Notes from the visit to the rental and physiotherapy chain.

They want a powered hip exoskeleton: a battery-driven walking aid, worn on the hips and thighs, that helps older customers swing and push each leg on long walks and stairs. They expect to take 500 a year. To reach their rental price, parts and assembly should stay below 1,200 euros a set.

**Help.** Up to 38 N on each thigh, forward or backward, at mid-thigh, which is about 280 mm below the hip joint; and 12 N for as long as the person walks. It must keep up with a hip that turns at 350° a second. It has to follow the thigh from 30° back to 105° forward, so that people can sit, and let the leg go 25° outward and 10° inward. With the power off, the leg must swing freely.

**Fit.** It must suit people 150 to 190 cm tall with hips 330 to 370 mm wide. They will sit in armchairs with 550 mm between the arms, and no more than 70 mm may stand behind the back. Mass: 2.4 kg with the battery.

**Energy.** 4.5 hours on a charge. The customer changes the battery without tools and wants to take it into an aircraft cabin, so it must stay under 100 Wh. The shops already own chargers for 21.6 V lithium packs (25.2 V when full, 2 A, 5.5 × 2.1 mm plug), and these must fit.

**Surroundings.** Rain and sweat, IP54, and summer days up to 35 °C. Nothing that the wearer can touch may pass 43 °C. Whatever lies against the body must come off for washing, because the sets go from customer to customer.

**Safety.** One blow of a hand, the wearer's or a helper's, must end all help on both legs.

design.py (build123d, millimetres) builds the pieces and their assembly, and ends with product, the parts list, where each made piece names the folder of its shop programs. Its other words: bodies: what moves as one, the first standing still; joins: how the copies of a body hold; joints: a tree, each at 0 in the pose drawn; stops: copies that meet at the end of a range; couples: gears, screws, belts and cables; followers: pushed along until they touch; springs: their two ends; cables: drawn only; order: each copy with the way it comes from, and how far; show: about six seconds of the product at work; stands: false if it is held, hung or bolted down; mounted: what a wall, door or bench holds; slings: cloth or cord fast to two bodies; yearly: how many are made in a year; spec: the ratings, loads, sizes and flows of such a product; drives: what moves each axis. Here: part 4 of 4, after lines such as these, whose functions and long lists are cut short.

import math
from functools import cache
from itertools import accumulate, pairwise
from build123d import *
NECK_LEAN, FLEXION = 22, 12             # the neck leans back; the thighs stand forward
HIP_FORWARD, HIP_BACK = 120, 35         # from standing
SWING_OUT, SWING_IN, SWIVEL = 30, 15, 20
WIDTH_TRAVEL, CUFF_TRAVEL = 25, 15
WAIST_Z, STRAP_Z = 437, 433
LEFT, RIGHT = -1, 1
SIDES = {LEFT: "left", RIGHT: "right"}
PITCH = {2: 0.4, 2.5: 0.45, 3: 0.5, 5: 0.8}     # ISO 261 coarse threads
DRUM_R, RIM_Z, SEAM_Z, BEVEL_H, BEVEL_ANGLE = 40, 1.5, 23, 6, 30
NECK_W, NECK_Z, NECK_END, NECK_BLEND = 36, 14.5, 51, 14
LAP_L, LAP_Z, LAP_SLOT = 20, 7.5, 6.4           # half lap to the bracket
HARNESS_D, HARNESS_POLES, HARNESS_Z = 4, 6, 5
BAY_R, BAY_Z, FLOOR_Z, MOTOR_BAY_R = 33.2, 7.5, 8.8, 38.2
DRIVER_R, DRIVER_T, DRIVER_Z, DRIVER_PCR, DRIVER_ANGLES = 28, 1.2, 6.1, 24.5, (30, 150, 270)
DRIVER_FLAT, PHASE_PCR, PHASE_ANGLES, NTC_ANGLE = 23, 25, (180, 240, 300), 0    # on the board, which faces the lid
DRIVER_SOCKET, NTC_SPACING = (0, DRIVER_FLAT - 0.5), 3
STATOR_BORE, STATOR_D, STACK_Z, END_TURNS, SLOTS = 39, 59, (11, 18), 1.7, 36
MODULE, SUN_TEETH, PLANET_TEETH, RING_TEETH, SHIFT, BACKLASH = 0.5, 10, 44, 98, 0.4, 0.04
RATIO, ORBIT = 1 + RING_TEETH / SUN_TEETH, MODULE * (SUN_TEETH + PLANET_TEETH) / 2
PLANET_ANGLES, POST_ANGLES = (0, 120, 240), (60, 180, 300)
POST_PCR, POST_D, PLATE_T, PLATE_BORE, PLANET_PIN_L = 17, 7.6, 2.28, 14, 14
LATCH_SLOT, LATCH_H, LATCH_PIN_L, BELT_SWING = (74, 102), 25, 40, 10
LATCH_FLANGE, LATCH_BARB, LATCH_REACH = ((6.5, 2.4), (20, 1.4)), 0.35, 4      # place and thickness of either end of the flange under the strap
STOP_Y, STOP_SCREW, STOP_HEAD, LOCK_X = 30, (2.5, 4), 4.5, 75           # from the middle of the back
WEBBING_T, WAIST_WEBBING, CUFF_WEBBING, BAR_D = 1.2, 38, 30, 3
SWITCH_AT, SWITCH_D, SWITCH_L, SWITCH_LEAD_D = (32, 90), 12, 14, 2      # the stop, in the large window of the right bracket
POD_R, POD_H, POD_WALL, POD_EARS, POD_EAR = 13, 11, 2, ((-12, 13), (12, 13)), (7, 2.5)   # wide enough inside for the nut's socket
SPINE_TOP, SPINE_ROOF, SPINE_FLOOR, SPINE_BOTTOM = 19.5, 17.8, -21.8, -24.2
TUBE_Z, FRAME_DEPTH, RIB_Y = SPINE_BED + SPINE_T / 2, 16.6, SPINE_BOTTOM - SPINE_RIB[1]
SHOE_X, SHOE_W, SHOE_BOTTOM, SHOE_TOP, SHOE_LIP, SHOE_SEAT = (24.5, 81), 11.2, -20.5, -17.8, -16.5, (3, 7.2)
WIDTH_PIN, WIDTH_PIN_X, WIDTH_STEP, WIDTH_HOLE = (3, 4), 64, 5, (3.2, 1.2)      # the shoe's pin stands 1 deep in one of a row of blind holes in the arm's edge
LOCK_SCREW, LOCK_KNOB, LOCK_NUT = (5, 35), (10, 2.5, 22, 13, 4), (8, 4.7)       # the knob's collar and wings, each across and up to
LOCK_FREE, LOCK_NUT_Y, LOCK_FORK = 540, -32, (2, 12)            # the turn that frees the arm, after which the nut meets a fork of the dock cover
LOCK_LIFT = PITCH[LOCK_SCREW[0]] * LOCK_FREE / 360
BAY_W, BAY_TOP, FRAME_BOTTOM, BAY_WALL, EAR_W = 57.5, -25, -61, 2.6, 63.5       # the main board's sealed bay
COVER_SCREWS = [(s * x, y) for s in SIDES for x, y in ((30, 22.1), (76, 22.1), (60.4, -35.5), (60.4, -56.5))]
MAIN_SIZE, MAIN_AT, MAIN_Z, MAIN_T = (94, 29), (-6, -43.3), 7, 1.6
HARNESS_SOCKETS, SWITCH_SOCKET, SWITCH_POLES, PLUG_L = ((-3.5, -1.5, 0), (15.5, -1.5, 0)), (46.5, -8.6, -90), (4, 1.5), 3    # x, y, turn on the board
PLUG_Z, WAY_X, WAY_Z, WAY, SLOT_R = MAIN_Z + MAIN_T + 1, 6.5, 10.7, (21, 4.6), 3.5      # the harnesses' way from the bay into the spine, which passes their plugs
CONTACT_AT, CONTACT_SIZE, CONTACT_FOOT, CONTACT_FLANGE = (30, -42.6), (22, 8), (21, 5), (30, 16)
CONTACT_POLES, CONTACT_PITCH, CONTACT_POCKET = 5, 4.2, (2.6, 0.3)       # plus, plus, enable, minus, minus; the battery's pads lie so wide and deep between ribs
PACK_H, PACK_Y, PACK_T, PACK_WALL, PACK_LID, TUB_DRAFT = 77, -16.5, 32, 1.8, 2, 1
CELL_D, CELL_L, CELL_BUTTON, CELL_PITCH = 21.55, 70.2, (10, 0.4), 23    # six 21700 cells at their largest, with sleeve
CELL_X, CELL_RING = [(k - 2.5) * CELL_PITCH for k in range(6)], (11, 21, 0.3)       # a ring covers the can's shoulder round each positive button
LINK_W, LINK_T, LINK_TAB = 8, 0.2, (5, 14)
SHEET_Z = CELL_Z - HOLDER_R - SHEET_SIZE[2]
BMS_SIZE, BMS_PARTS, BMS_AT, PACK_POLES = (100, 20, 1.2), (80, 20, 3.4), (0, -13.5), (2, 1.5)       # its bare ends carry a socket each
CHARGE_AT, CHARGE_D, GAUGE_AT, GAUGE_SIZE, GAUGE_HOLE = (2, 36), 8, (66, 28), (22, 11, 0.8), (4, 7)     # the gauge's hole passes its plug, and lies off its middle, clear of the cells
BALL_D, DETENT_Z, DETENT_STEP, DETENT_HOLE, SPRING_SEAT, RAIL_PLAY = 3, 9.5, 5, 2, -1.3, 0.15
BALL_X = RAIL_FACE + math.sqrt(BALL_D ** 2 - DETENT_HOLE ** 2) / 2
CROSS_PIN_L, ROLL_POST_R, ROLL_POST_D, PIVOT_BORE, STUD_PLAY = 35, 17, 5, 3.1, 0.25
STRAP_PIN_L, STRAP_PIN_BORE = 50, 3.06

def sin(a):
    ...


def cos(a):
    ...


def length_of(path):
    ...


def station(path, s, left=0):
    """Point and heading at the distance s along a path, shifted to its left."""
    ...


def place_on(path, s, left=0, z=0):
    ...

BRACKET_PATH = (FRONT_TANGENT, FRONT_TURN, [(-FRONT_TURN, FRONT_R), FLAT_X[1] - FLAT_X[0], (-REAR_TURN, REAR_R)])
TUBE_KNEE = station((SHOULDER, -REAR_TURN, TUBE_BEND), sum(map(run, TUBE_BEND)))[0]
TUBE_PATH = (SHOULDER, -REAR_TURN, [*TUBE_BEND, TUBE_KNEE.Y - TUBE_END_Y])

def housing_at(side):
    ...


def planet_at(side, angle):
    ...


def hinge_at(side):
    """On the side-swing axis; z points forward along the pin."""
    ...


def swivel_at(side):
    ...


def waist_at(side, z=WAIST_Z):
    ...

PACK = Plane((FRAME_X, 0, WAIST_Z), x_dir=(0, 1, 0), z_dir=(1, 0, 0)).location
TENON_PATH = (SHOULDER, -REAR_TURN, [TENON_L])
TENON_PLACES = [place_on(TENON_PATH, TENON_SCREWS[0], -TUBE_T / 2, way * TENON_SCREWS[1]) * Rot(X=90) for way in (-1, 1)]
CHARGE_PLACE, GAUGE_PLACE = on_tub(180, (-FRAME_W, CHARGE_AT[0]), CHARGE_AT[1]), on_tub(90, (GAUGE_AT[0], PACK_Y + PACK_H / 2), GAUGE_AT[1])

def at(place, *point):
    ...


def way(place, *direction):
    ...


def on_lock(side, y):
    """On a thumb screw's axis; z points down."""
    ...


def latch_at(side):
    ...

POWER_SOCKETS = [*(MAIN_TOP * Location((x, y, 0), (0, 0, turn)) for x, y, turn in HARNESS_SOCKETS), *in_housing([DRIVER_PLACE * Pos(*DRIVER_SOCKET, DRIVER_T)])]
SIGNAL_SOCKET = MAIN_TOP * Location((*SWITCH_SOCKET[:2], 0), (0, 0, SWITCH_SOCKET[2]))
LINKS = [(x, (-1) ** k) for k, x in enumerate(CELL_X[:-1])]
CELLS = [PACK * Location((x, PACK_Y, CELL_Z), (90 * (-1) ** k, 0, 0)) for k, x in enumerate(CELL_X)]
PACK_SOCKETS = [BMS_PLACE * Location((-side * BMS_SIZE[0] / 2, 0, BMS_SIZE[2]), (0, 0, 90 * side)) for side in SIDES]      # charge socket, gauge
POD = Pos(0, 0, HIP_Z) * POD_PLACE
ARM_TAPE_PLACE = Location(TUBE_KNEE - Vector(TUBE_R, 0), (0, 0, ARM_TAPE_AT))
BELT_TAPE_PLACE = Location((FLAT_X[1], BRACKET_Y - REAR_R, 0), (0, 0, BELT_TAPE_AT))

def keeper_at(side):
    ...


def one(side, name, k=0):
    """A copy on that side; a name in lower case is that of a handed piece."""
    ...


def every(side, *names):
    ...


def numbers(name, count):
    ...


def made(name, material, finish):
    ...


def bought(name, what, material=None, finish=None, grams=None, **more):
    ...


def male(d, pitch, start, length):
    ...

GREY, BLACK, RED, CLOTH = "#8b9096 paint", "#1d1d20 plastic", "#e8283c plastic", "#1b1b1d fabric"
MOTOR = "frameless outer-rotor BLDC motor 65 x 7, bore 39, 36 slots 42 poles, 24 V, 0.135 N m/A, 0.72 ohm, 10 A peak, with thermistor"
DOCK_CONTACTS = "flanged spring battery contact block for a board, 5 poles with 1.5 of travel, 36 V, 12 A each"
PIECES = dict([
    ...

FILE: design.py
    made("Sun gear", "case-hardening steel 16MnCr5", "steel"), made("Planet gear", "case-hardening steel 16MnCr5", "steel"), made("Ring gear", "alloy steel 42CrMo4", "steel"),
    made("Gear case", "aluminium 6061-T6", "aluminium"), made("Carrier", "aluminium 7075-T6", "aluminium"), made("Carrier plate", "aluminium 7075-T6", "aluminium"),
    *(made(f"{s} output arm", "aluminium 7075-T6", GREY) for s in ("Left", "Right")), made("Dome", "PC-ABS", "#7d8288 plastic"), made("Centre cap", "PC-ABS", "#17171a plastic"),
    made("Hinge pin", "stainless steel 420", "stainless steel"), *(made(f"{s} strut", "aluminium A356", GREY) for s in ("Left", "Right")),
    made("Cuff rail", "aluminium 6063-T6", "aluminium"), made("Cuff slider", "acetal (POM)", BLACK), made("Swivel stud", "stainless steel 303", "stainless steel"),
    made("Detent spring", "stainless steel 304", "stainless steel"), made("Cuff plate", "PA6-GF30", BLACK), made("Cuff pad", "foam", CLOTH), made("Thigh pad", "foam", CLOTH),
    *(made(f"{s} cuff strap", "fabric", "#202023 fabric") for s in ("Outer", "Inner", "Rear")),

    bought("Stator", MOTOR, "copper", "copper", 82), bought("Magnet ring", MOTOR, "steel", "blackened steel", 30),
    bought("Encoder magnet", "diametrically magnetised NdFeB disc magnet 6 x 2.5, N35SH, for an on-axis encoder", "steel", "nickel", 0.5),
    *(bought(f"Rotor bearing {ring}", "BEARING 688") for ring in ("outer", "inner")),
    *(bought(f"Output bearing {ring}", "thin-section ball bearing 6708-2RS 40 x 50 x 6", "steel", "steel", grams) for ring, grams in (("outer", 14), ("inner", 9))),
    *(bought(f"Needle {half}", "drawn-cup needle bearing HK0306 3 x 6.5 x 6", "steel", "steel", 0.5) for half in ("cup", "cage")),
    bought("Circlip", "lugless snap ring for shafts SW 8, 10.2 outside x 1", "spring steel", "blackened steel", 0.3, flexible=True), bought("Lid seal", "closed-cell silicone sponge ring 68 x 1.5", "foam", "black rubber", 0.2),
    bought("Grommet", "slit channel grommet 7 x 5.3 x 18 for a 4 cable", "rubber EPDM", "grey rubber", 0.5), bought("Stop pad", "polyurethane buffer pad 4 x 6 x 2, 95 Shore A", "TPU", "black rubber", 0.06),
    bought("Index sensor", "linear Hall sensor DRV5055A3, TO-92, on a 12 mm lead spacer", "PA6", "black plastic", 0.4), bought("Index magnet", "MAGNET 3x2"),     # magnetised along its axis
    bought("Hinge bush", "flanged polymer plain bush ISO 3547 6 x 8 x 10", "PA6", "#d9c98a plastic", 0.4), bought("Detent ball", "BALL 3"),
    bought("Planet pin", f"hardened dowel pin ISO 8734 3 x {PLANET_PIN_L}", "bearing steel 100Cr6", "steel", 0.8), bought("Lap pin", "slotted spring pin ISO 8752 3 x 8, A2", "stainless spring steel 301", "stainless steel", 0.3),
    *(bought(f"{where} pin", f"hardened stainless dowel pin ISO 8734 C1 3 x {length}", "stainless steel 420", "stainless steel", round(0.055 * length, 1))
      for where, length in (("Latch", LATCH_PIN_L), ("Cross", CROSS_PIN_L), ("Strap", STRAP_PIN_L), ("Width", WIDTH_PIN[1]))),
    bought("Flange dowel", "ISO2338 3x6"), bought("Case dowel", "ISO2338 3x8"), bought("Width screw", "ISO4762 M2.5x4"), bought("Lock nut", "ISO4032 M5"), bought("Driver washer", "ISO7089 M2"),
    bought("Lid screw", "countersunk sealing screw M2 x 6 with O-ring under its head, A2", "stainless steel 304", "stainless steel", 0.2, threads=male(2, 0.4, 1.3, 6)),
    bought("Neck screw", "ISO10642 M3x10"), bought("Driver screw", "ISO7045 M2x4"), bought("Case screw", "ISO4762 M2.5x8"),
    bought("Ring screw", "ISO4762 M2x10"), bought("Plate screw", "ISO10642 M2.5x6"), bought("Flange screw", "ISO10642 M3x8"), bought("Dome screw", "ISO10642 M2x4"),
    bought("Hinge screw", "ISO7380 M3x5"), *(bought(f"{where} screw", "ISO7380 M2.5x8") for where in ("Rail", "Pod")), bought("Tenon screw", "ISO7380 M3x8"),
    bought("Main board screw", "TAPPING 2.2x6.5"), bought("Slot grommet", "slit, flat-topped slot grommet for two 4 cables and one of 2 in a 2.6 wall", "rubber EPDM", "black rubber", 0.8),
    bought("Stud screw", "ultra-low-head socket screw M3 x 4, head 6 x 0.8, A2", "stainless steel 304", "stainless steel", 0.3, threads=male(3, PITCH[3], 0, 4)),
    *(bought(f"{where} washer", "large washer ISO 7093 M3, A2", "stainless steel 304", "stainless steel", 0.35) for where in ("Hinge", "Stud")),
    bought("Cover screw", "countersunk thread-forming screw for plastics 2.5 x 10, A2", "stainless steel 304", "blackened steel", 0.4, threads=male(2.5, -1.12, 1.3, 10)),
    bought("Thumb screw", "wing screw M5 x 35, A2, polyamide wings 22 across, with nylon locking patch DIN 267-28", "stainless steel 304", "black plastic", 7.5,
           threads=male(LOCK_SCREW[0], PITCH[LOCK_SCREW[0]], 0, LOCK_SCREW[1])),
    bought("Power switch", "sealed latching mushroom stop switch with ring lamp, M12 x 0.75, 36 V 1 A, on a potted four-core lead", "PA6", RED, 4, threads=male(SWITCH_D, 0.75, 0, 10)),
    bought("Charge socket", "sealed DC socket 5.5 x 2.1 with rubber cap, M8 x 0.75, 30 V 5 A", "PA6", "#3a3a3f plastic", 2.5, threads=male(CHARGE_D, 0.75, 0, 8)),
    *(bought(f"{where} nut", f"panel nut M{d} x 0.75, {d + 2} across flats", "stainless steel 304", "stainless steel", grams, threads=[{"male": False, "d": d, "pitch": 0.75, "from": [0, 0, 0], "to": [0, 0, 2]}])
      for where, d, grams in (("Switch", SWITCH_D, 0.9), ("Socket", CHARGE_D, 0.6))),
    bought("Charge gauge", "self-adhesive 6S charge gauge with key and four LEDs, 22 x 11", "PC", "#55565c plastic", 0.5),
    bought("Dock contacts", DOCK_CONTACTS, "PA6", "black plastic", 2.5), bought("Dock leaf", DOCK_CONTACTS, "phosphor bronze", "brass", 0.1, flexible=True),
    bought("Battery contacts", "battery contact block with recessed pads, 5 poles, 36 V, 12 A each", "PA6", "black plastic", 2),
    bought("Cell", "lithium-ion cell 21700, 3.6 V 4.5 Ah, 45 A", "steel", "#3f7fbf plastic", 69), bought("Cell link", "nickel cell link 31 x 8 x 0.2 with sense tab", "nickel silver", "nickel", 0.5),
    bought("Cell tab", "nickel cell tab 8 x 18 x 0.2", "nickel silver", "nickel", 0.2),
    bought("Cell ring", "self-adhesive fish-paper insulating ring for 21700 cells, 21 x 11 x 0.3", "card", "#2f5d4a plastic", 0.08),
    bought("Vent membrane", "battery vent 8.5 x 24, ePTFE membrane on a self-adhesive PET frame, IP67, bursts at 0.5 bar", "PET", "black plastic", 0.05),
    bought("Protection board", "6S lithium-ion protection board (BMS) 25 A with charge input, balancing, fuse and thermistor; output off until 10 k lies on its enable pin", "FR4", "green", 12),
    *(bought(f"Waist buckle {half}", "magnetic belt buckle 38 mm with ladder lock", "acetal (POM)", "#85898e plastic", grams) for half, grams in (("socket", 14), ("tongue", 6))),
    *(bought(f"Cuff buckle {half}", "side-release buckle 30 mm with ladder lock", "acetal (POM)", "#2b2b2f plastic", grams) for half, grams in (("socket", 5), ("tongue", 3.5))),
    *(bought(f"Power {half}", "keyed locking wire-to-board connector Pico-Lock 2.0, 6 poles, 6.5 A each", "PA6", finish, 0.4) for half, finish in (("socket", "black plastic"), ("plug", "white plastic"))),
    *(bought(f"Switch {half}", "keyed locking wire-to-board connector Pico-Lock 1.5, 4 poles", "PA6", finish, 0.2) for half, finish in (("socket", "black plastic"), ("plug", "white plastic"))),
    *(bought(f"Pack {half}", "keyed locking wire-to-board connector Pico-Lock 1.5, 2 poles, 3.5 A each", "PA6", finish, 0.1) for half, finish in (("socket", "black plastic"), ("plug", "white plastic"))),
    *(bought(f"{where} {half} tape", f"washable self-adhesive hook-and-loop tape {size}", "fabric", CLOTH, grams)
      for where, size, grams in (("Lumbar", "25 x 60", 0.5), ("Cuff", "18 x 36", 0.2)) for half in ("hook", "loop")),
    *(bought(f"{half} tape", "reclosable mushroom-head tape 25 x 28, 5 thick when closed, one half self-adhesive and one sew-on", "fabric", CLOTH, 0.5) for half in ("Arm", "Belt")),
    bought("Strap loop", "elastic webbing loop 38 mm", "fabric", "#202023 fabric", 0.3),
    bought("Strap slider", "three-bar webbing slider 30 mm", "acetal (POM)", "#2b2b2f plastic", 2.5),
])


def put(copies, direction=None, travel=30, **more):
    step = {"put": [copies] if isinstance(copies, str) else copies, **more}
    return {**step, "from": [round(v, 4) for v in direction], "travel": travel} if direction else step


def group(name, *steps):
    return {"group": name, "steps": list(steps)}


def neg(v):
    return tuple(-k for k in v)


UP, BACK = (0, 0, 1), (1, 0, 0)
DOWN, FRONT = neg(UP), neg(BACK)
THIGH_FORWARD = (-cos(FLEXION), 0, sin(FLEXION))


def connector(k):
    return [f"Power socket-{k}", f"Power plug-{k}"]


def driver_connector(side):
    return connector(3 if side == LEFT else 4)


def plugged(plug, socket, travel, aside=0):
    """A plug is lowered into the open bay, so far beside its socket's middle, and pushed home."""
    return put(plug, path=[way(socket, 0, travel, 0), *[way(socket, aside, 0, 0)] * bool(aside), way(socket, 0, 0, 20)])


def side_bodies(side):
    name, all_of = SIDES[side], lambda *names: every(side, *names)
    return {
        f"{name} waist": all_of("Waist arm", "Width screw", "Tenon screw", "bracket", "Latch pin", "Belt latch", "belt wing", "belt shell", "Strap keeper", "waist strap", "Hip housing", "Neck screw", "Lap pin",
                                "Grommet", "Lid seal", "Inner lid", "Lid screw", "Driver board", "Index sensor", "Driver washer", "Driver screw", "Stator", "Rotor bearing outer", "Gear case", "Case screw",
                                "Case dowel", "Stop pad", "Ring gear", "Ring screw", "Output bearing outer", "Strap cover", "Arm tape", "Belt tape") + driver_connector(side)
        + (["Waist buckle socket-1", "Waist buckle tongue-1", "Switch pod-1", "Power switch-1", "Switch nut-1", *numbers("Pod screw", 2)] if side == RIGHT else ["Strap loop-1"]),
        f"{name} lock": all_of("Thumb screw", "Lock nut"),
        f"{name} shoe": all_of("Clamp shoe", "Width pin"),
        f"{name} rotor": all_of("Rotor hub", "Magnet ring", "Sun gear", "Encoder magnet", "Circlip", "Rotor bearing inner"),
        **{f"{name} planet {k + 1}": [one(side, "Planet gear", k), one(side, "Needle cup", k)] for k in range(3)},
        f"{name} output": all_of("output arm", "Carrier", "Carrier plate", "Index magnet", "Plate screw", "Planet pin", "Needle cage", "Output bearing inner", "Flange screw", "Flange dowel", "Dome", "Dome screw",
                                 "Centre cap", "Hinge pin", "Hinge washer", "Hinge screw"),
        f"{name} strut": all_of("strut", "Hinge bush", "Cuff rail", "Rail screw"),
        f"{name} slider": all_of("Cuff slider", "Detent spring"),
        f"{name} ball": all_of("Detent ball"),
        f"{name} stud": all_of("Swivel stud", "Cross pin", "Stud washer", "Stud screw"),
        f"{name} cuff": all_of("Cuff plate", "Cuff pad", "Strap pin", "Outer cuff strap", "Inner cuff strap", "Rear cuff strap", "Strap slider", "Cuff buckle socket", "Cuff buckle tongue", "Thigh pad", "Thigh shell",
                               "Cuff hook tape", "Cuff loop tape"),
    }

def side_joins(side):
    fixed = [("Stator", "Hip housing", "glue"), ("Rotor bearing outer", "Hip housing", "glue"), ("Rotor bearing inner", "Rotor hub", "glue"), ("Magnet ring", "Rotor hub", "glue"),
             ("Sun gear", "Rotor hub", "press"), ("Encoder magnet", "Rotor hub", "glue"), ("Output bearing outer", "Gear case", "glue"), ("Output bearing inner", "Carrier", "glue"),
             ("Planet pin", "Carrier", "press"), ("Flange dowel", "Carrier", "press"), ("Case dowel", "Hip housing", "press"), ("Stop pad", "Gear case", "glue"), ("Index magnet", "Carrier plate", "glue"),
             ("Index sensor", "Driver board", "solder"), ("Grommet", "Hip housing", "press"), ("Lap pin", "Hip housing", "press"), ("Lap pin", "bracket", "press"), ("Centre cap", "Dome", "glue"),
             ("Hinge bush", "strut", "press"), ("Cross pin", "Swivel stud", "press"), ("Strap pin", "Cuff plate", "glue"), ("Latch pin", "bracket", "press"),
             ("Belt latch", "Latch pin", "snap"), ("Belt latch", "belt shell", "sew"), ("waist strap", "Belt latch", "sew"), ("Strap keeper", "belt shell", "sew"), ("waist strap", "belt shell", "sew"),
             ("belt wing", "belt shell", "glue"), ("Thigh pad", "Thigh shell", "glue"), ("Rear cuff strap", "Thigh shell", "sew"), ("Waist arm", "bracket", "glue"),
             ("Strap cover", "belt shell", "sew"), ("Belt tape", "belt shell", "sew"), ("Arm tape", "Waist arm", "glue"), ("Cuff hook tape", "Cuff plate", "glue"), ("Cuff loop tape", "Cuff pad", "glue"),
             ("Width pin", "Clamp shoe", "press"), ("Lock nut", "Thumb screw", "glue"),       # thread locker
             ("Gear case", "Hip housing", "glue")]      # flange sealant under the screwed flange
    looped = [("Outer cuff strap", 0, "Strap pin", 0), ("Inner cuff strap", 0, "Strap pin", 1), ("Inner cuff strap", 0, "Cuff buckle socket", 1), *(("Rear cuff strap", k, "Cuff buckle tongue", k) for k in (0, 1))]
    return [*([copy, one(side, b), how] for a, b, how in fixed for copy in every(side, a)), [driver_connector(side)[0], one(side, "Driver board"), "solder"],
            [one(side, "Outer cuff strap"), one(side, "Cuff buckle socket"), "sew"], *([one(side, a, j), one(side, b, k), "tie"] for a, j, b, k in looped),
            *([one(side, "Needle cup", k), one(side, "Planet gear", k), "press"] for k in range(3))]


def side_joints(side):
    name, other, hip, swivel = SIDES[side], SIDES[-side], at(housing_at(side), 0, 0, SEAM_Z), at(swivel_at(side), 0, 0, 0)
    joint = lambda what, kind, on, moves, where, axis, **more: {"name": f"{name} {what}", "type": kind, "on": on if on == "lumbar" else f"{name} {on}", "moves": f"{name} {moves}", "at": where, "axis": axis, **more}
    return [
        joint("lock", "screw", "lumbar", "lock", at(on_lock(side, RIB_Y), 0, 0, 0), DOWN, pitch=PITCH[LOCK_SCREW[0]], range=[0, LOCK_FREE]),
        joint("shoe", "slide", "lumbar", "shoe", at(on_lock(side, SHOE_BOTTOM), 0, 0, 0), DOWN, range=[0, LOCK_LIFT]),
        joint("width", "slide", "lumbar", "waist", (TUBE_KNEE.X, side * LOCK_X, WAIST_Z), (0, side, 0), range=[0, WIDTH_TRAVEL], after={f"{name} lock": LOCK_FREE},
              holds_by=[one(side, "Clamp shoe"), one(side, "Waist arm")]),
        joint("hip", "hinge", "waist", "output", hip, (0, 1, 0), range=[-HIP_BACK - FLEXION, HIP_FORWARD - FLEXION]),
        joint("rotor", "hinge", "waist", "rotor", hip, (0, 1, 0)),
        *(joint(f"planet {k + 1}", "hinge", "output", f"planet {k + 1}", at(planet_at(side, a), 0, 0, 3), (0, 1, 0)) for k, a in enumerate(PLANET_ANGLES)),
        joint("swing", "hinge", "output", "strut", at(hinge_at(side), 0, 0, 0), [-side * v for v in THIGH_FORWARD], range=[-SWING_IN, SWING_OUT], after={f"{other} swing": SWING_OUT}, holds_by="load", lifted=True),
        joint("cuff height", "slide", "strut", "slider", swivel, UP, range=[-CUFF_TRAVEL, CUFF_TRAVEL], holds_by=[one(side, "Detent ball"), one(side, "Cuff rail")]),
        joint("detent", "slide", "slider", "ball", at(swivel_at(side), BALL_X, 0, DETENT_Z), BACK, range=[0, 0.55]),
        joint("cuff pitch", "hinge", "slider", "stud", swivel, (0, 1, 0), range=[-SWIVEL, SWIVEL], holds_by="load", lifted=True),
        joint("cuff roll", "hinge", "stud", "cuff", swivel, (side, 0, 0), range=[-SWIVEL, SWIVEL], holds_by="load", lifted=True),
    ]


def side_stops(side):
    meet = [("lock", 0, one(side, "Thumb screw"), one(side, "Clamp shoe")), ("lock", LOCK_FREE, one(side, "Lock nut"), "Dock cover-1"),
            *(("width", end, one(side, "Width screw"), one(side, "Clamp shoe")) for end in (0, WIDTH_TRAVEL)),
            *(("swing", end, one(side, "strut"), one(side, "output arm")) for end in (-SWING_IN, SWING_OUT)),
            *(("cuff height", end, one(side, "Cuff slider"), one(side, "Rail screw", k)) for k, end in enumerate((-CUFF_TRAVEL, CUFF_TRAVEL))),
            *(("cuff pitch", end, one(side, "Swivel stud"), one(side, "Cuff slider")) for end in (-SWIVEL, SWIVEL)),
            *(("cuff roll", end, one(side, "Cuff plate"), one(side, "Cross pin")) for end in (-SWIVEL, SWIVEL))]
    return [{"joint": f"{SIDES[side]} {joint}", "at": end, "between": pair} for joint, end, *pair in meet]


def side_couples(side):
    name = SIDES[side]
    return [{"follows": f"{name} rotor", "drive": f"{name} hip", "ratio": RATIO, "between": [one(side, "Sun gear"), one(side, "Planet gear")], "planet": True},
            *({"follows": f"{name} planet {k + 1}", "drive": f"{name} hip", "ratio": -RING_TEETH / PLANET_TEETH, "between": [one(side, "Planet gear", k), one(side, "Ring gear")], "planet": True} for k in range(3))]


def side_order(side):
    """Builds a hip drive, a waist arm and a leg aside."""
    name, out, inward = SIDES[side], (0, side, 0), (0, -side, 0)
    this, all_of = lambda piece, k=0: one(side, piece, k), lambda *names: every(side, *names)
    pair = lambda a, b, k: [this(a, k), this(b, k)]
    tenon, across, off_belt = way(waist_at(side) * place_on(TENON_PATH, 0), 1, 0, 0), way(waist_at(side) * TENON_PLACES[0], 0, 0, 1), way(keeper_at(side), 0, 0, 1)
    return [
        group(f"{name} rotor", put(this("Rotor hub")), put(this("Magnet ring"), inward), put(this("Sun gear"), out), put(this("Encoder magnet"), inward)),
        *(group(f"{name} planet {k + 1}", put(this("Planet gear", k)), put(pair("Needle cup", "Needle cage", k), inward)) for k in range(3)),
        group(f"{name} carrier", put(this("Carrier")), put(all_of("Planet pin"), inward), put(this("Flange dowel"), out), *(put(f"@{name} planet {k + 1}", inward) for k in range(3)),
              put(this("Carrier plate"), inward), put(all_of("Plate screw"), inward), put(all_of("Index magnet"), inward)),
        group(f"{name} gearbox", put(this("Gear case")), *(put(pair("Output bearing outer", "Output bearing inner", k), inward) for k in (1, 0)), put(f"@{name} carrier", inward, 40),
              put(this("Ring gear"), inward), put(all_of("Ring screw"), inward), put(all_of("Stop pad"), out)),
        group(f"{name} driver", put(this("Driver board")), put(driver_connector(side)[0], inward), put(this("Index sensor"), out)),
        group(f"{name} drive", put(this("Hip housing")), *(put(pair("Rotor bearing outer", "Rotor bearing inner", k), out) for k in (0, 1)), put(this("Stator"), out), put(this("Case dowel"), out),
              put(f"@{name} rotor", out), put(this("Circlip"), inward), put(f"@{name} gearbox", out), put(all_of("Case screw"), out),
              put(this("output arm"), out), put(all_of("Flange screw"), out), put(this("Dome"), out), put(all_of("Dome screw"), out), put(this("Centre cap"), out),
              put(f"@{name} driver", inward), put(all_of("Driver washer"), inward), put(all_of("Driver screw"), inward)),
        group(f"{name} shoe", put(this("Clamp shoe")), put(this("Width pin"), DOWN)),
        # The harness, with both plugs on, is drawn through arm and tenon, and laid into the open neck; the stop's lead goes with the right one.
        group(f"{name} side", put(this("bracket")), put(this("Latch pin"), UP, 50), put(this("Waist arm"), tenon), put(all_of("Tenon screw"), across), put(this("Width screw"), DOWN),
              put(this("Arm tape"), way(waist_at(side) * ARM_TAPE_PLACE, -1, 0, 0), 10), *([put("@stop", out), put(numbers("Pod screw", 2), out)] if side == RIGHT else []),
              put(f"@{name} drive", inward, 70), put(all_of("Neck screw"), inward), put(all_of("Lap pin"), inward), put(driver_connector(side)[1], way(housing_at(side), 0, 1, 0), 4.5),
              put(this("Grommet"), inward), put(this("Lid seal"), inward), put(this("Inner lid"), inward), put(all_of("Lid screw"), inward), put(f"@{name} shoe", DOWN)),
        group(f"{name} lock", put(this("Thumb screw")), put(this("Lock nut"), UP, 25)),
        group(f"{name} slider", put(this("Cuff slider")), put(this("Detent spring"), FRONT), put(this("Detent ball"), FRONT),
              put(this("Cuff rail"), UP, 60, aside={this("Detent ball"): [0.45, 0, 0]})),
        group(f"{name} leg", put(this("strut")), *(put(this("Hinge bush", k), d) for k, d in enumerate((THIGH_FORWARD, neg(THIGH_FORWARD)))),
              put(f"@{name} slider", BACK), put(all_of("Rail screw"), BACK), put(this("Swivel stud"), BACK), put(this("Cross pin"), out, 40)),
        group(f"{name} cuff", put(this("Cuff plate")), put(all_of("Strap pin"), UP, 60), put(all_of("Cuff hook tape"), BACK)),
        group(f"{name} cuff pad", put(this("Cuff pad")), put(all_of("Cuff loop tape"), FRONT)),
        group(f"{name} thigh pad", put(this("Thigh pad")), put(this("Thigh shell"), BACK)),
        # Each half of the belt is sewn whole on the bench.
        group(f"{name} belt", put(this("belt wing")), put(this("belt shell"), (cos(60), side * sin(60), 0)), put(this("Belt tape"), way(waist_at(side) * BELT_TAPE_PLACE, 1, 0, 0)),
              put(this("Belt latch"), off_belt), *[put(["Waist buckle socket-1", "Waist buckle tongue-1"], FRONT)] * (side == RIGHT), put(this("waist strap"), in_place="threaded"),
              put(this("Strap cover"), off_belt), put(this("Strap keeper"), off_belt), *[put("Strap loop-1", in_place="threaded")] * (side == LEFT)),
    ]


def side_fitting(side):
    """Hangs the leg in its fork and threads its straps."""
    name, this = SIDES[side], lambda piece, k=0: one(side, piece, k)
    threaded = lambda *copies: put(list(copies), in_place="threaded")
    return [put(f"@{name} leg", (-sin(FLEXION), 0, -cos(FLEXION))), put(this("Hinge pin"), THIGH_FORWARD, 55), put(this("Hinge washer"), neg(THIGH_FORWARD), 12), put(this("Hinge screw"), neg(THIGH_FORWARD), 12),
            put(f"@{name} cuff", BACK), put(this("Stud washer"), BACK), put(this("Stud screw"), BACK), put(f"@{name} cuff pad", BACK), put(this("Strap slider"), UP),
            *(put([this("Cuff buckle socket", k), this("Cuff buckle tongue", k)], UP) for k in (0, 1)), threaded(this("Outer cuff strap")), threaded(this("Inner cuff strap")),
            *(threaded(this("Rear cuff strap", k)) for k in (0, 1)), put(f"@{name} thigh pad", UP, 80)]


def side_belt(side):
    """Its latch is hooked on the bracket's pin, and it swings home onto the waist arm's tape; it comes off the same way."""
    swung = latch_at(side) * Rot(Z=-BELT_SWING)
    return put(f"@{SIDES[side]} belt", turn={"at": at(swung, 0, 0, 0), "axis": UP, "angle": -side * BELT_SWING}, path=[way(swung, -LATCH_REACH - BAR_D / 2 - 0.2, 0, 0), way(swung, 0, 30, 0)])


ORDER = [
    group("stop", put("Switch pod-1"), put("Power switch-1", way(POD, 0, 0, 1)), put("Switch nut-1", way(POD, 0, 0, -1))),
    *side_order(LEFT), *side_order(RIGHT),
    *(group(f"cell {k}", put(f"Cell-{k}"), put(f"Cell ring-{k}", way(place, 0, 0, 1))) for k, place in enumerate(CELLS, 1)),
    group("protection", put("Protection board-1"), put(numbers("Pack socket", 2), FRONT)),
    # The links are welded and all leads soldered on this open block; only two plugs join it to the tub, and nothing to the lid.
    group("cells", put("Cell holder-1"), *(put(f"@cell {k + 1}", UP) for k in range(len(CELLS))), put("Cell holder-2", UP),
          *(put(f"Cell link-{k + 1}", (0, 0, end)) for k, (_, end) in enumerate(LINKS)), put(numbers("Cell tab", 2), DOWN),
          put("Insulating sheet-1", FRONT), put("@protection", FRONT), put("Battery contacts-1", FRONT)),
    group("battery", put("Battery tub-1"), put(numbers("Vent membrane", 2), FRONT, 40), put("Charge socket-1", way(PACK * CHARGE_PLACE, 0, 0, 1)), put("Socket nut-1", way(PACK * CHARGE_PLACE, 0, 0, -1), 14),
          put("Charge gauge-1", UP), put("@cells", FRONT, 40), *(plugged(f"Pack plug-{k}", socket, 6) for k, socket in enumerate(PACK_SOCKETS, 1)), put("Battery lid-1", FRONT)),
    group("dock", put("Dock cover-1"), put("Contact gasket-1", BACK)),
    group("main board", put("Main board-1"), put([*numbers("Power socket", 2), "Switch socket-1"], BACK), put(["Dock contacts-1", *numbers("Dock leaf", CONTACT_POLES)], BACK), put("Contact gasket-2", BACK)),
    group("lumbar pad", put("Lumbar pad-1"), put(numbers("Lumbar loop tape", 2), BACK)),
    put("Lumbar frame-1"), put("@main board", BACK), put(numbers("Main board screw", 4), BACK),
    put("Spine-1", BACK), *(put(f"@{SIDES[s]} side", (0, s, 0), 80) for s in SIDES), *(put(f"@{SIDES[s]} lock", DOWN) for s in SIDES),
    plugged("Power plug-2", POWER_SOCKETS[1], 8, -3), plugged("Power plug-1", POWER_SOCKETS[0], 8), plugged("Switch plug-1", SIGNAL_SOCKET, 9), put("Slot grommet-1", BACK), put("Bay gasket-1", BACK),
    put("@dock", BACK), put(numbers("Cover screw", len(COVER_SCREWS)), BACK), put(numbers("Lumbar hook tape", 2), FRONT),
    *side_fitting(LEFT), *side_fitting(RIGHT), *map(side_belt, SIDES),
    put("@lumbar pad", FRONT), put("@battery", UP, 90),
]


def cable(d, finish, *legs):
    """A cable through the points of its legs, each a body and its points."""
    stops = [(body, Vector(p)) for body, *points in legs for p in points]
    ways = [sum(((b[1] - a[1]).normalized() for a, b in pairwise(stops[max(k - 1, 0):k + 2])), Vector()).normalized() for k in range(len(stops))]
    return {"d": d, "finish": f"{finish} rubber", "through": [[body, [round(v, 2) for v in p], [round(v, 3) for v in w]] for (body, p), w in zip(stops, ways)]}


def in_pack(*points):
    return ("lumbar", *(at(PACK, *p) for p in points))


def harness(side):
    """Crosses over in the spine and snakes through the waist arm, which is the slack for the width slide; then behind the bracket and down the neck."""
    x, y = MAIN_AT[0] + HARNESS_SOCKETS[side == LEFT][0], MAIN_AT[1] + HARNESS_SOCKETS[0][1] + PLUG_L
    hole, cross, along = -side * WAY_X, TUBE_Z + side * 2.2, length_of(TUBE_PATH)
    bay = [(x, y, WAY_Z), (x + side * 0.4, y + 4, WAY_Z), (hole, BAY_TOP - 4, WAY_Z), (hole, SPINE_FLOOR + 1, WAY_Z), (hole * 0.8, -10, cross), (0, 2, cross), (-hole * 1.7, 9, cross)]
    tube = [station(TUBE_PATH, along * k, -1.2)[0] + Vector(0, 0, WAIST_Z + rise) for k, rise in ((0.94, 10), (0.74, -9), (0.54, 10), (0.34, -8), (0.13, 0), (0, 0))]
    hollow = [station(BRACKET_PATH, length_of(BRACKET_PATH) - back, -1.2)[0] + Vector(0, 0, WAIST_Z - drop) for back, drop in ((20, -2), (38, -2), (52, 2))]
    neck = [(0, NECK_END + LAP_L + 3, HARNESS_Z), (0, NECK_END + 8, HARNESS_Z), (0, NECK_END, HARNESS_Z), (0, BAY_R + 2, HARNESS_Z), (0, DRIVER_SOCKET[1] + PLUG_L, DRIVER_Z - DRIVER_T - 0.8)]
    return cable(HARNESS_D, "black", in_pack(*bay), (f"{SIDES[side]} waist", *((p.X, side * p.Y, p.Z) for p in (*tube, *hollow)), *(at(housing_at(side), *p) for p in neck)))


def motor_lead(side, angle, d, finish, shift=0.0):
    place = housing_at(side) * Rot(Z=180 - angle)
    return cable(d, finish, (f"{SIDES[side]} waist", at(place, PHASE_PCR, shift, DRIVER_Z), at(place, PHASE_PCR + 0.5, shift, STACK_Z[0] - END_TURNS + 0.5)))


def switch_lead():
    """From its plug round the dock's contacts, between the harnesses into the spine, and beside the right one to the bracket."""
    x, y, lane, along = MAIN_AT[0] + SWITCH_SOCKET[0] + PLUG_L, MAIN_AT[1] + SWITCH_SOCKET[1], BAY_TOP - 7.5, length_of(TUBE_PATH)
    bay = [(x, y, PLUG_Z), (x + 5.5, y + 3, PLUG_Z), (x + 7.5, (y + lane) / 2, WAY_Z), (x + 5, lane - 2.5, 11.5), (x - 2, lane, 12), (26, lane, 12.2), (16, lane - 2.2, 12.7), (7.5, lane - 5, 13.9), (1.8, lane - 2.5, 12.6),
           (0, BAY_TOP - 4.5, WAY_Z), (0, BAY_TOP - 1, WAY_Z), (0, SPINE_FLOOR + 1, WAY_Z), (2, -14, 12.2), (8, -6, 13), (16, 2, 12.2)]
    tube = [station(TUBE_PATH, along * k, left)[0] + Vector(0, 0, WAIST_Z + rise)
            for k, rise, left in (*((0.94 - 0.13 * k, 9 * (-1) ** k, 2.4) for k in range(5)), (0.28, 8, 0), (0.13, 5.3, -3), (0, 5.3, -3))]
    hollow = [station(BRACKET_PATH, length_of(BRACKET_PATH) - back, -3.5)[0] + Vector(0, 0, WAIST_Z + rise) for back, rise in ((20, 6), (40, 7))]
    return cable(SWITCH_LEAD_D, "black", in_pack(*bay), ("right waist", *tube, *hollow, *(at(POD, x, 0, POD_H - SWITCH_L - z) for x, z in ((-8, 8.2), (-2.3, 5.8), (0, 0)))))


def pack_leads():
    """All lie on the insulating sheet; the leads of charge socket and gauge hang in a loop beside the cells, and reach their plugs out of the open tub."""
    z, edge, half, end = SHEET_Z - 1.2, lambda k: BMS_AT[1] + k * BMS_SIZE[1] / 2, BMS_PARTS[0] / 2, lambda k: PACK_Y + k * (CELL_L + LINK_T) / 2
    block_top = CONTACT_AT[1] + CONTACT_SIZE[1] / 2 + 2
    for k, finish in ((-1, "red"), (1, "black")):
        yield cable(2.4, finish, in_pack((k * CELL_X[-1], end(-1), z), (k * CELL_X[-1], -42, z), (k * (half + 9), -33, z), (k * (half + 5), edge(-1), z)))
        yield cable(2.4, finish, in_pack(*((CONTACT_AT[0] + 1.5 * k * CONTACT_PITCH, y, z) for y in (edge(-1), block_top))))
        for side, d, start, place in ((LEFT, 1.2, at(CHARGE_PLACE, 0, k, -12), PACK_SOCKETS[0]), (RIGHT, 0.8, at(GAUGE_PLACE, GAUGE_HOLE[0] + 1.5 * k, 0, 0), PACK_SOCKETS[1])):
            first = [(-69.8, CHARGE_AT[0] - 3.5, start[2] - 1), (-72 + k / 2, -10, start[2] - 1)] if side == LEFT else [(72 + k, 14, 28), (75 + k, 0, 33)]
            loop = [(side * (75 + k), y, height) for y, height in ((-22, 39), (-36, 42), (-44, 33), (-34, 25))]
            body, *points = in_pack(start, *first, *loop, (side * 66, BMS_AT[1] - 5 + k, SHEET_Z - 2))
            yield cable(d, finish, (body, *points, *(at(place, side * k * PACK_POLES[1] / 2, y, 1) for y in (PLUG_L + 4, PLUG_L))))
    yield cable(0.8, "yellow", in_pack(*((CONTACT_AT[0], y, z) for y in (edge(-1), block_top))))
    for x, k in LINKS:
        yield cable(0.8, "white", in_pack((x, end(k), z), (x, end(k) - 9 * k, z), (max(x, 2 - half), edge(k) + 3 * k, z), (max(x, 2 - half), edge(k), z)))


# Rails   21.6 V, 18 A peak: six cells > 25 A protection board > two 12 A contacts a pole > main board, with a 10 A fuse and a power transistor for each hip > harness, two 6.5 A poles each way
#         the pack's pads are dead until a fifth contact finds the main board's 10 k
#         each driver limits what it draws to 9 A: 11.3 N m at 300 degrees a second takes 5.3 A
#         3.3 V, 0.4 A: step-down converter on the main board, for controller, radio, inertial sensor, CAN transceiver and the switch's lamp
#         9 V, 80 mA and from it 3.3 V, 55 mA: step-down converter and regulator on each driver, for its gate drivers and its logic
#         25.2 V, 2 A: from the charge socket, on two leads and a plug, to the protection board; two more, with their plug, feed the charge gauge
# Motors  three leads each, 8.4 A peak, soldered into the driver board by its six transistors, and through the housing's floor; each phase's current is measured both ways
# Sensors the encoder chip is on the driver, under the rotor's diametric magnet, and its reading repeats every 33.3 degrees of hip. The index sensor on the same board sees the carrier's north magnet
#         from 1 to 19 degrees of flexion and its south magnet from 81 to 99, which tells the turn; a drive gives no torque until it has seen one of them
#         two leads bring the driver the winding's thermistor; five sense wires go from the cell links to the protection board
# Stop    the mushroom switch on the right hip, on two cores of its lead, holds both power transistors on; struck, it cuts both drives. Its lamp, on two more, shows that they are live and blinks at low charge.
#         The assist is set by radio. There is no brake and no fan
# Harness six cores, four for the supply and two for CAN, from the main board to each driver
CABLES = [*pack_leads(), switch_lead(), *map(harness, SIDES), *(motor_lead(s, a, 1.4, finish) for s in SIDES for a, finish in zip(PHASE_ANGLES, ("yellow", "green", "blue"))),
          *(motor_lead(s, NTC_ANGLE, 0.6, "white", k * NTC_SPACING / 2) for s in SIDES for k in (-1, 1))]

STRIDE = [{"move": {"left hip": a, "right hip": b, "left cuff pitch": a / 12, "right cuff pitch": b / 12}, "seconds": 0.7} for a, b in ((22, -27), (-27, 22), (22, -27), (-27, 22))]

product = {
    "name": "Powered hip exoskeleton",
    "yearly": 500,
    "pieces": PIECES,
    "bodies": {"lumbar": ["Lumbar frame-1"], **side_bodies(LEFT), **side_bodies(RIGHT)},
    # Every screw in metal is set in thread locker; the thumb screws have a locking patch instead, and 1 N m on their wings presses each shoe up with 950 N.
    "joins": [*side_joins(LEFT), *side_joins(RIGHT), *([copy, "Lumbar frame-1", "glue"] for copy in ("Spine-1", "Bay gasket-1", *numbers("Lumbar hook tape", 2))),
              *([copy, "Lumbar pad-1", "glue"] for copy in numbers("Lumbar loop tape", 2)),
              ["Contact gasket-1", "Dock cover-1", "glue"], ["Contact gasket-2", "Dock contacts-1", "glue"], ["Slot grommet-1", "Lumbar frame-1", "press"],
              ["Charge socket-1", "Battery tub-1", "glue"],     # sealant under its flange; its nut holds it
              *([copy, "Battery lid-1", "glue"] for copy in ("Battery contacts-1", "Battery tub-1")),
              *([copy, "Battery tub-1", "glue"] for copy in ("Charge gauge-1", *numbers("Cell holder", 2), *numbers("Vent membrane", 2))),
              *([copy, "Insulating sheet-1", "glue"] for copy in ("Protection board-1", "Battery contacts-1", *numbers("Cell holder", 2))),
              ["Battery lid-1", "Dock cover-1", "snap"], *([f"Cell link-{k + 1}", f"Cell-{k + j}", "weld"] for k in range(len(LINKS)) for j in (1, 2)),
              *([ring, cell, "glue"] for ring, cell in zip(numbers("Cell ring", len(CELLS)), numbers("Cell", len(CELLS)))),
              ["Cell tab-1", "Cell-1", "weld"], ["Cell tab-2", "Cell-6", "weld"], ["Right waist strap-1", "Waist buckle tongue-1", "sew"], ["Strap loop-1", "Left waist strap-1", "sew"],
              *([copy, "Main board-1", "solder"] for copy in (*numbers("Power socket", 2), "Switch socket-1", "Dock contacts-1")),
              *(join for k in (1, 2) for join in ([f"Pack socket-{k}", "Protection board-1", "solder"], [f"Pack socket-{k}", f"Pack plug-{k}", "snap"])),
              *([*connector(k), "snap"] for k in range(1, 5)), ["Switch socket-1", "Switch plug-1", "snap"]],
    "joints": [*side_joints(LEFT), *side_joints(RIGHT)],
    "stops": [*side_stops(LEFT), *side_stops(RIGHT)],
    "couples": [*side_couples(LEFT), *side_couples(RIGHT)],
    "followers": [{"joint": f"{SIDES[s]} {joint}", "between": [one(s, a), one(s, b)], "toward": toward} for s in SIDES
                  for joint, a, b, toward in (("detent", "Detent ball", "Cuff rail", -1), ("shoe", "Clamp shoe", "Thumb screw", 1))],
    "springs": [{"copy": one(s, "Detent spring"), "from": [f"{SIDES[s]} slider", at(swivel_at(s), SPRING_SEAT, 0, DETENT_Z)], "to": [f"{SIDES[s]} ball", at(swivel_at(s), BALL_X + BALL_D / 2, 0, DETENT_Z)]} for s in SIDES],
    "slings": [["Left waist strap-1", "left waist", "right waist"]],      # it runs through the buckle's ladder lock, and is let out for a wider waist
    # 0.135 N m/A x 10.8 x 0.92 = 1.34 N m/A: 3 A give the rated 4 N m, and the driver's limit of 8.4 A the peak of 11.3; 21.6 V turns the hip at 850 degrees a second unloaded.
    # 3 A in 0.72 ohm are 6.4 W. Drum, output arm and bracket shed about 0.45 W/K, so at 25 C the rated torque warms the drum to 39 C; the thermistor turns the torque down at 43 C.
    "drives": [{"joint": f"{SIDES[s]} hip", "by": [one(s, "Stator"), one(s, "Magnet ring")], "rated": 4, "peak": 11.3, "speed": 600, "brake": False} for s in SIDES],
    "cables": CABLES,
    "order": ORDER,
    "show": [*STRIDE, {"move": {"left hip": 75, "right hip": -15, "left cuff pitch": 10}, "seconds": 0.9}, {"move": {"left hip": -15, "right hip": 75, "left cuff pitch": 0, "right cuff pitch": 10}, "seconds": 1.1},
             {"move": {"left hip": 0, "right hip": 0, "right cuff pitch": 0, "left swing": 22, "right swing": 22, "left cuff roll": -10, "right cuff roll": -10}, "seconds": 0.9},
             {"move": {"left swing": 0, "right swing": 0, "left cuff roll": 0, "right cuff roll": 0}, "seconds": 0.6}],
    "stands": False,
    "mounted": ["Lumbar frame-1", "Lumbar pad-1"],      # the wearer's pelvis holds these and the belt
    # It has no payload: its load is the peak torque, which is 38 N at a lowered cuff, forward on one leg and backward on the other.
    "spec": {"grams": 2400, "volts": 21.6, "ip": 54, "run_hours": 4.5, "loads": [{"on": one(s, "Cuff plate"), "newtons": 38, "way": [s, 0, 0]} for s in SIDES]},
}
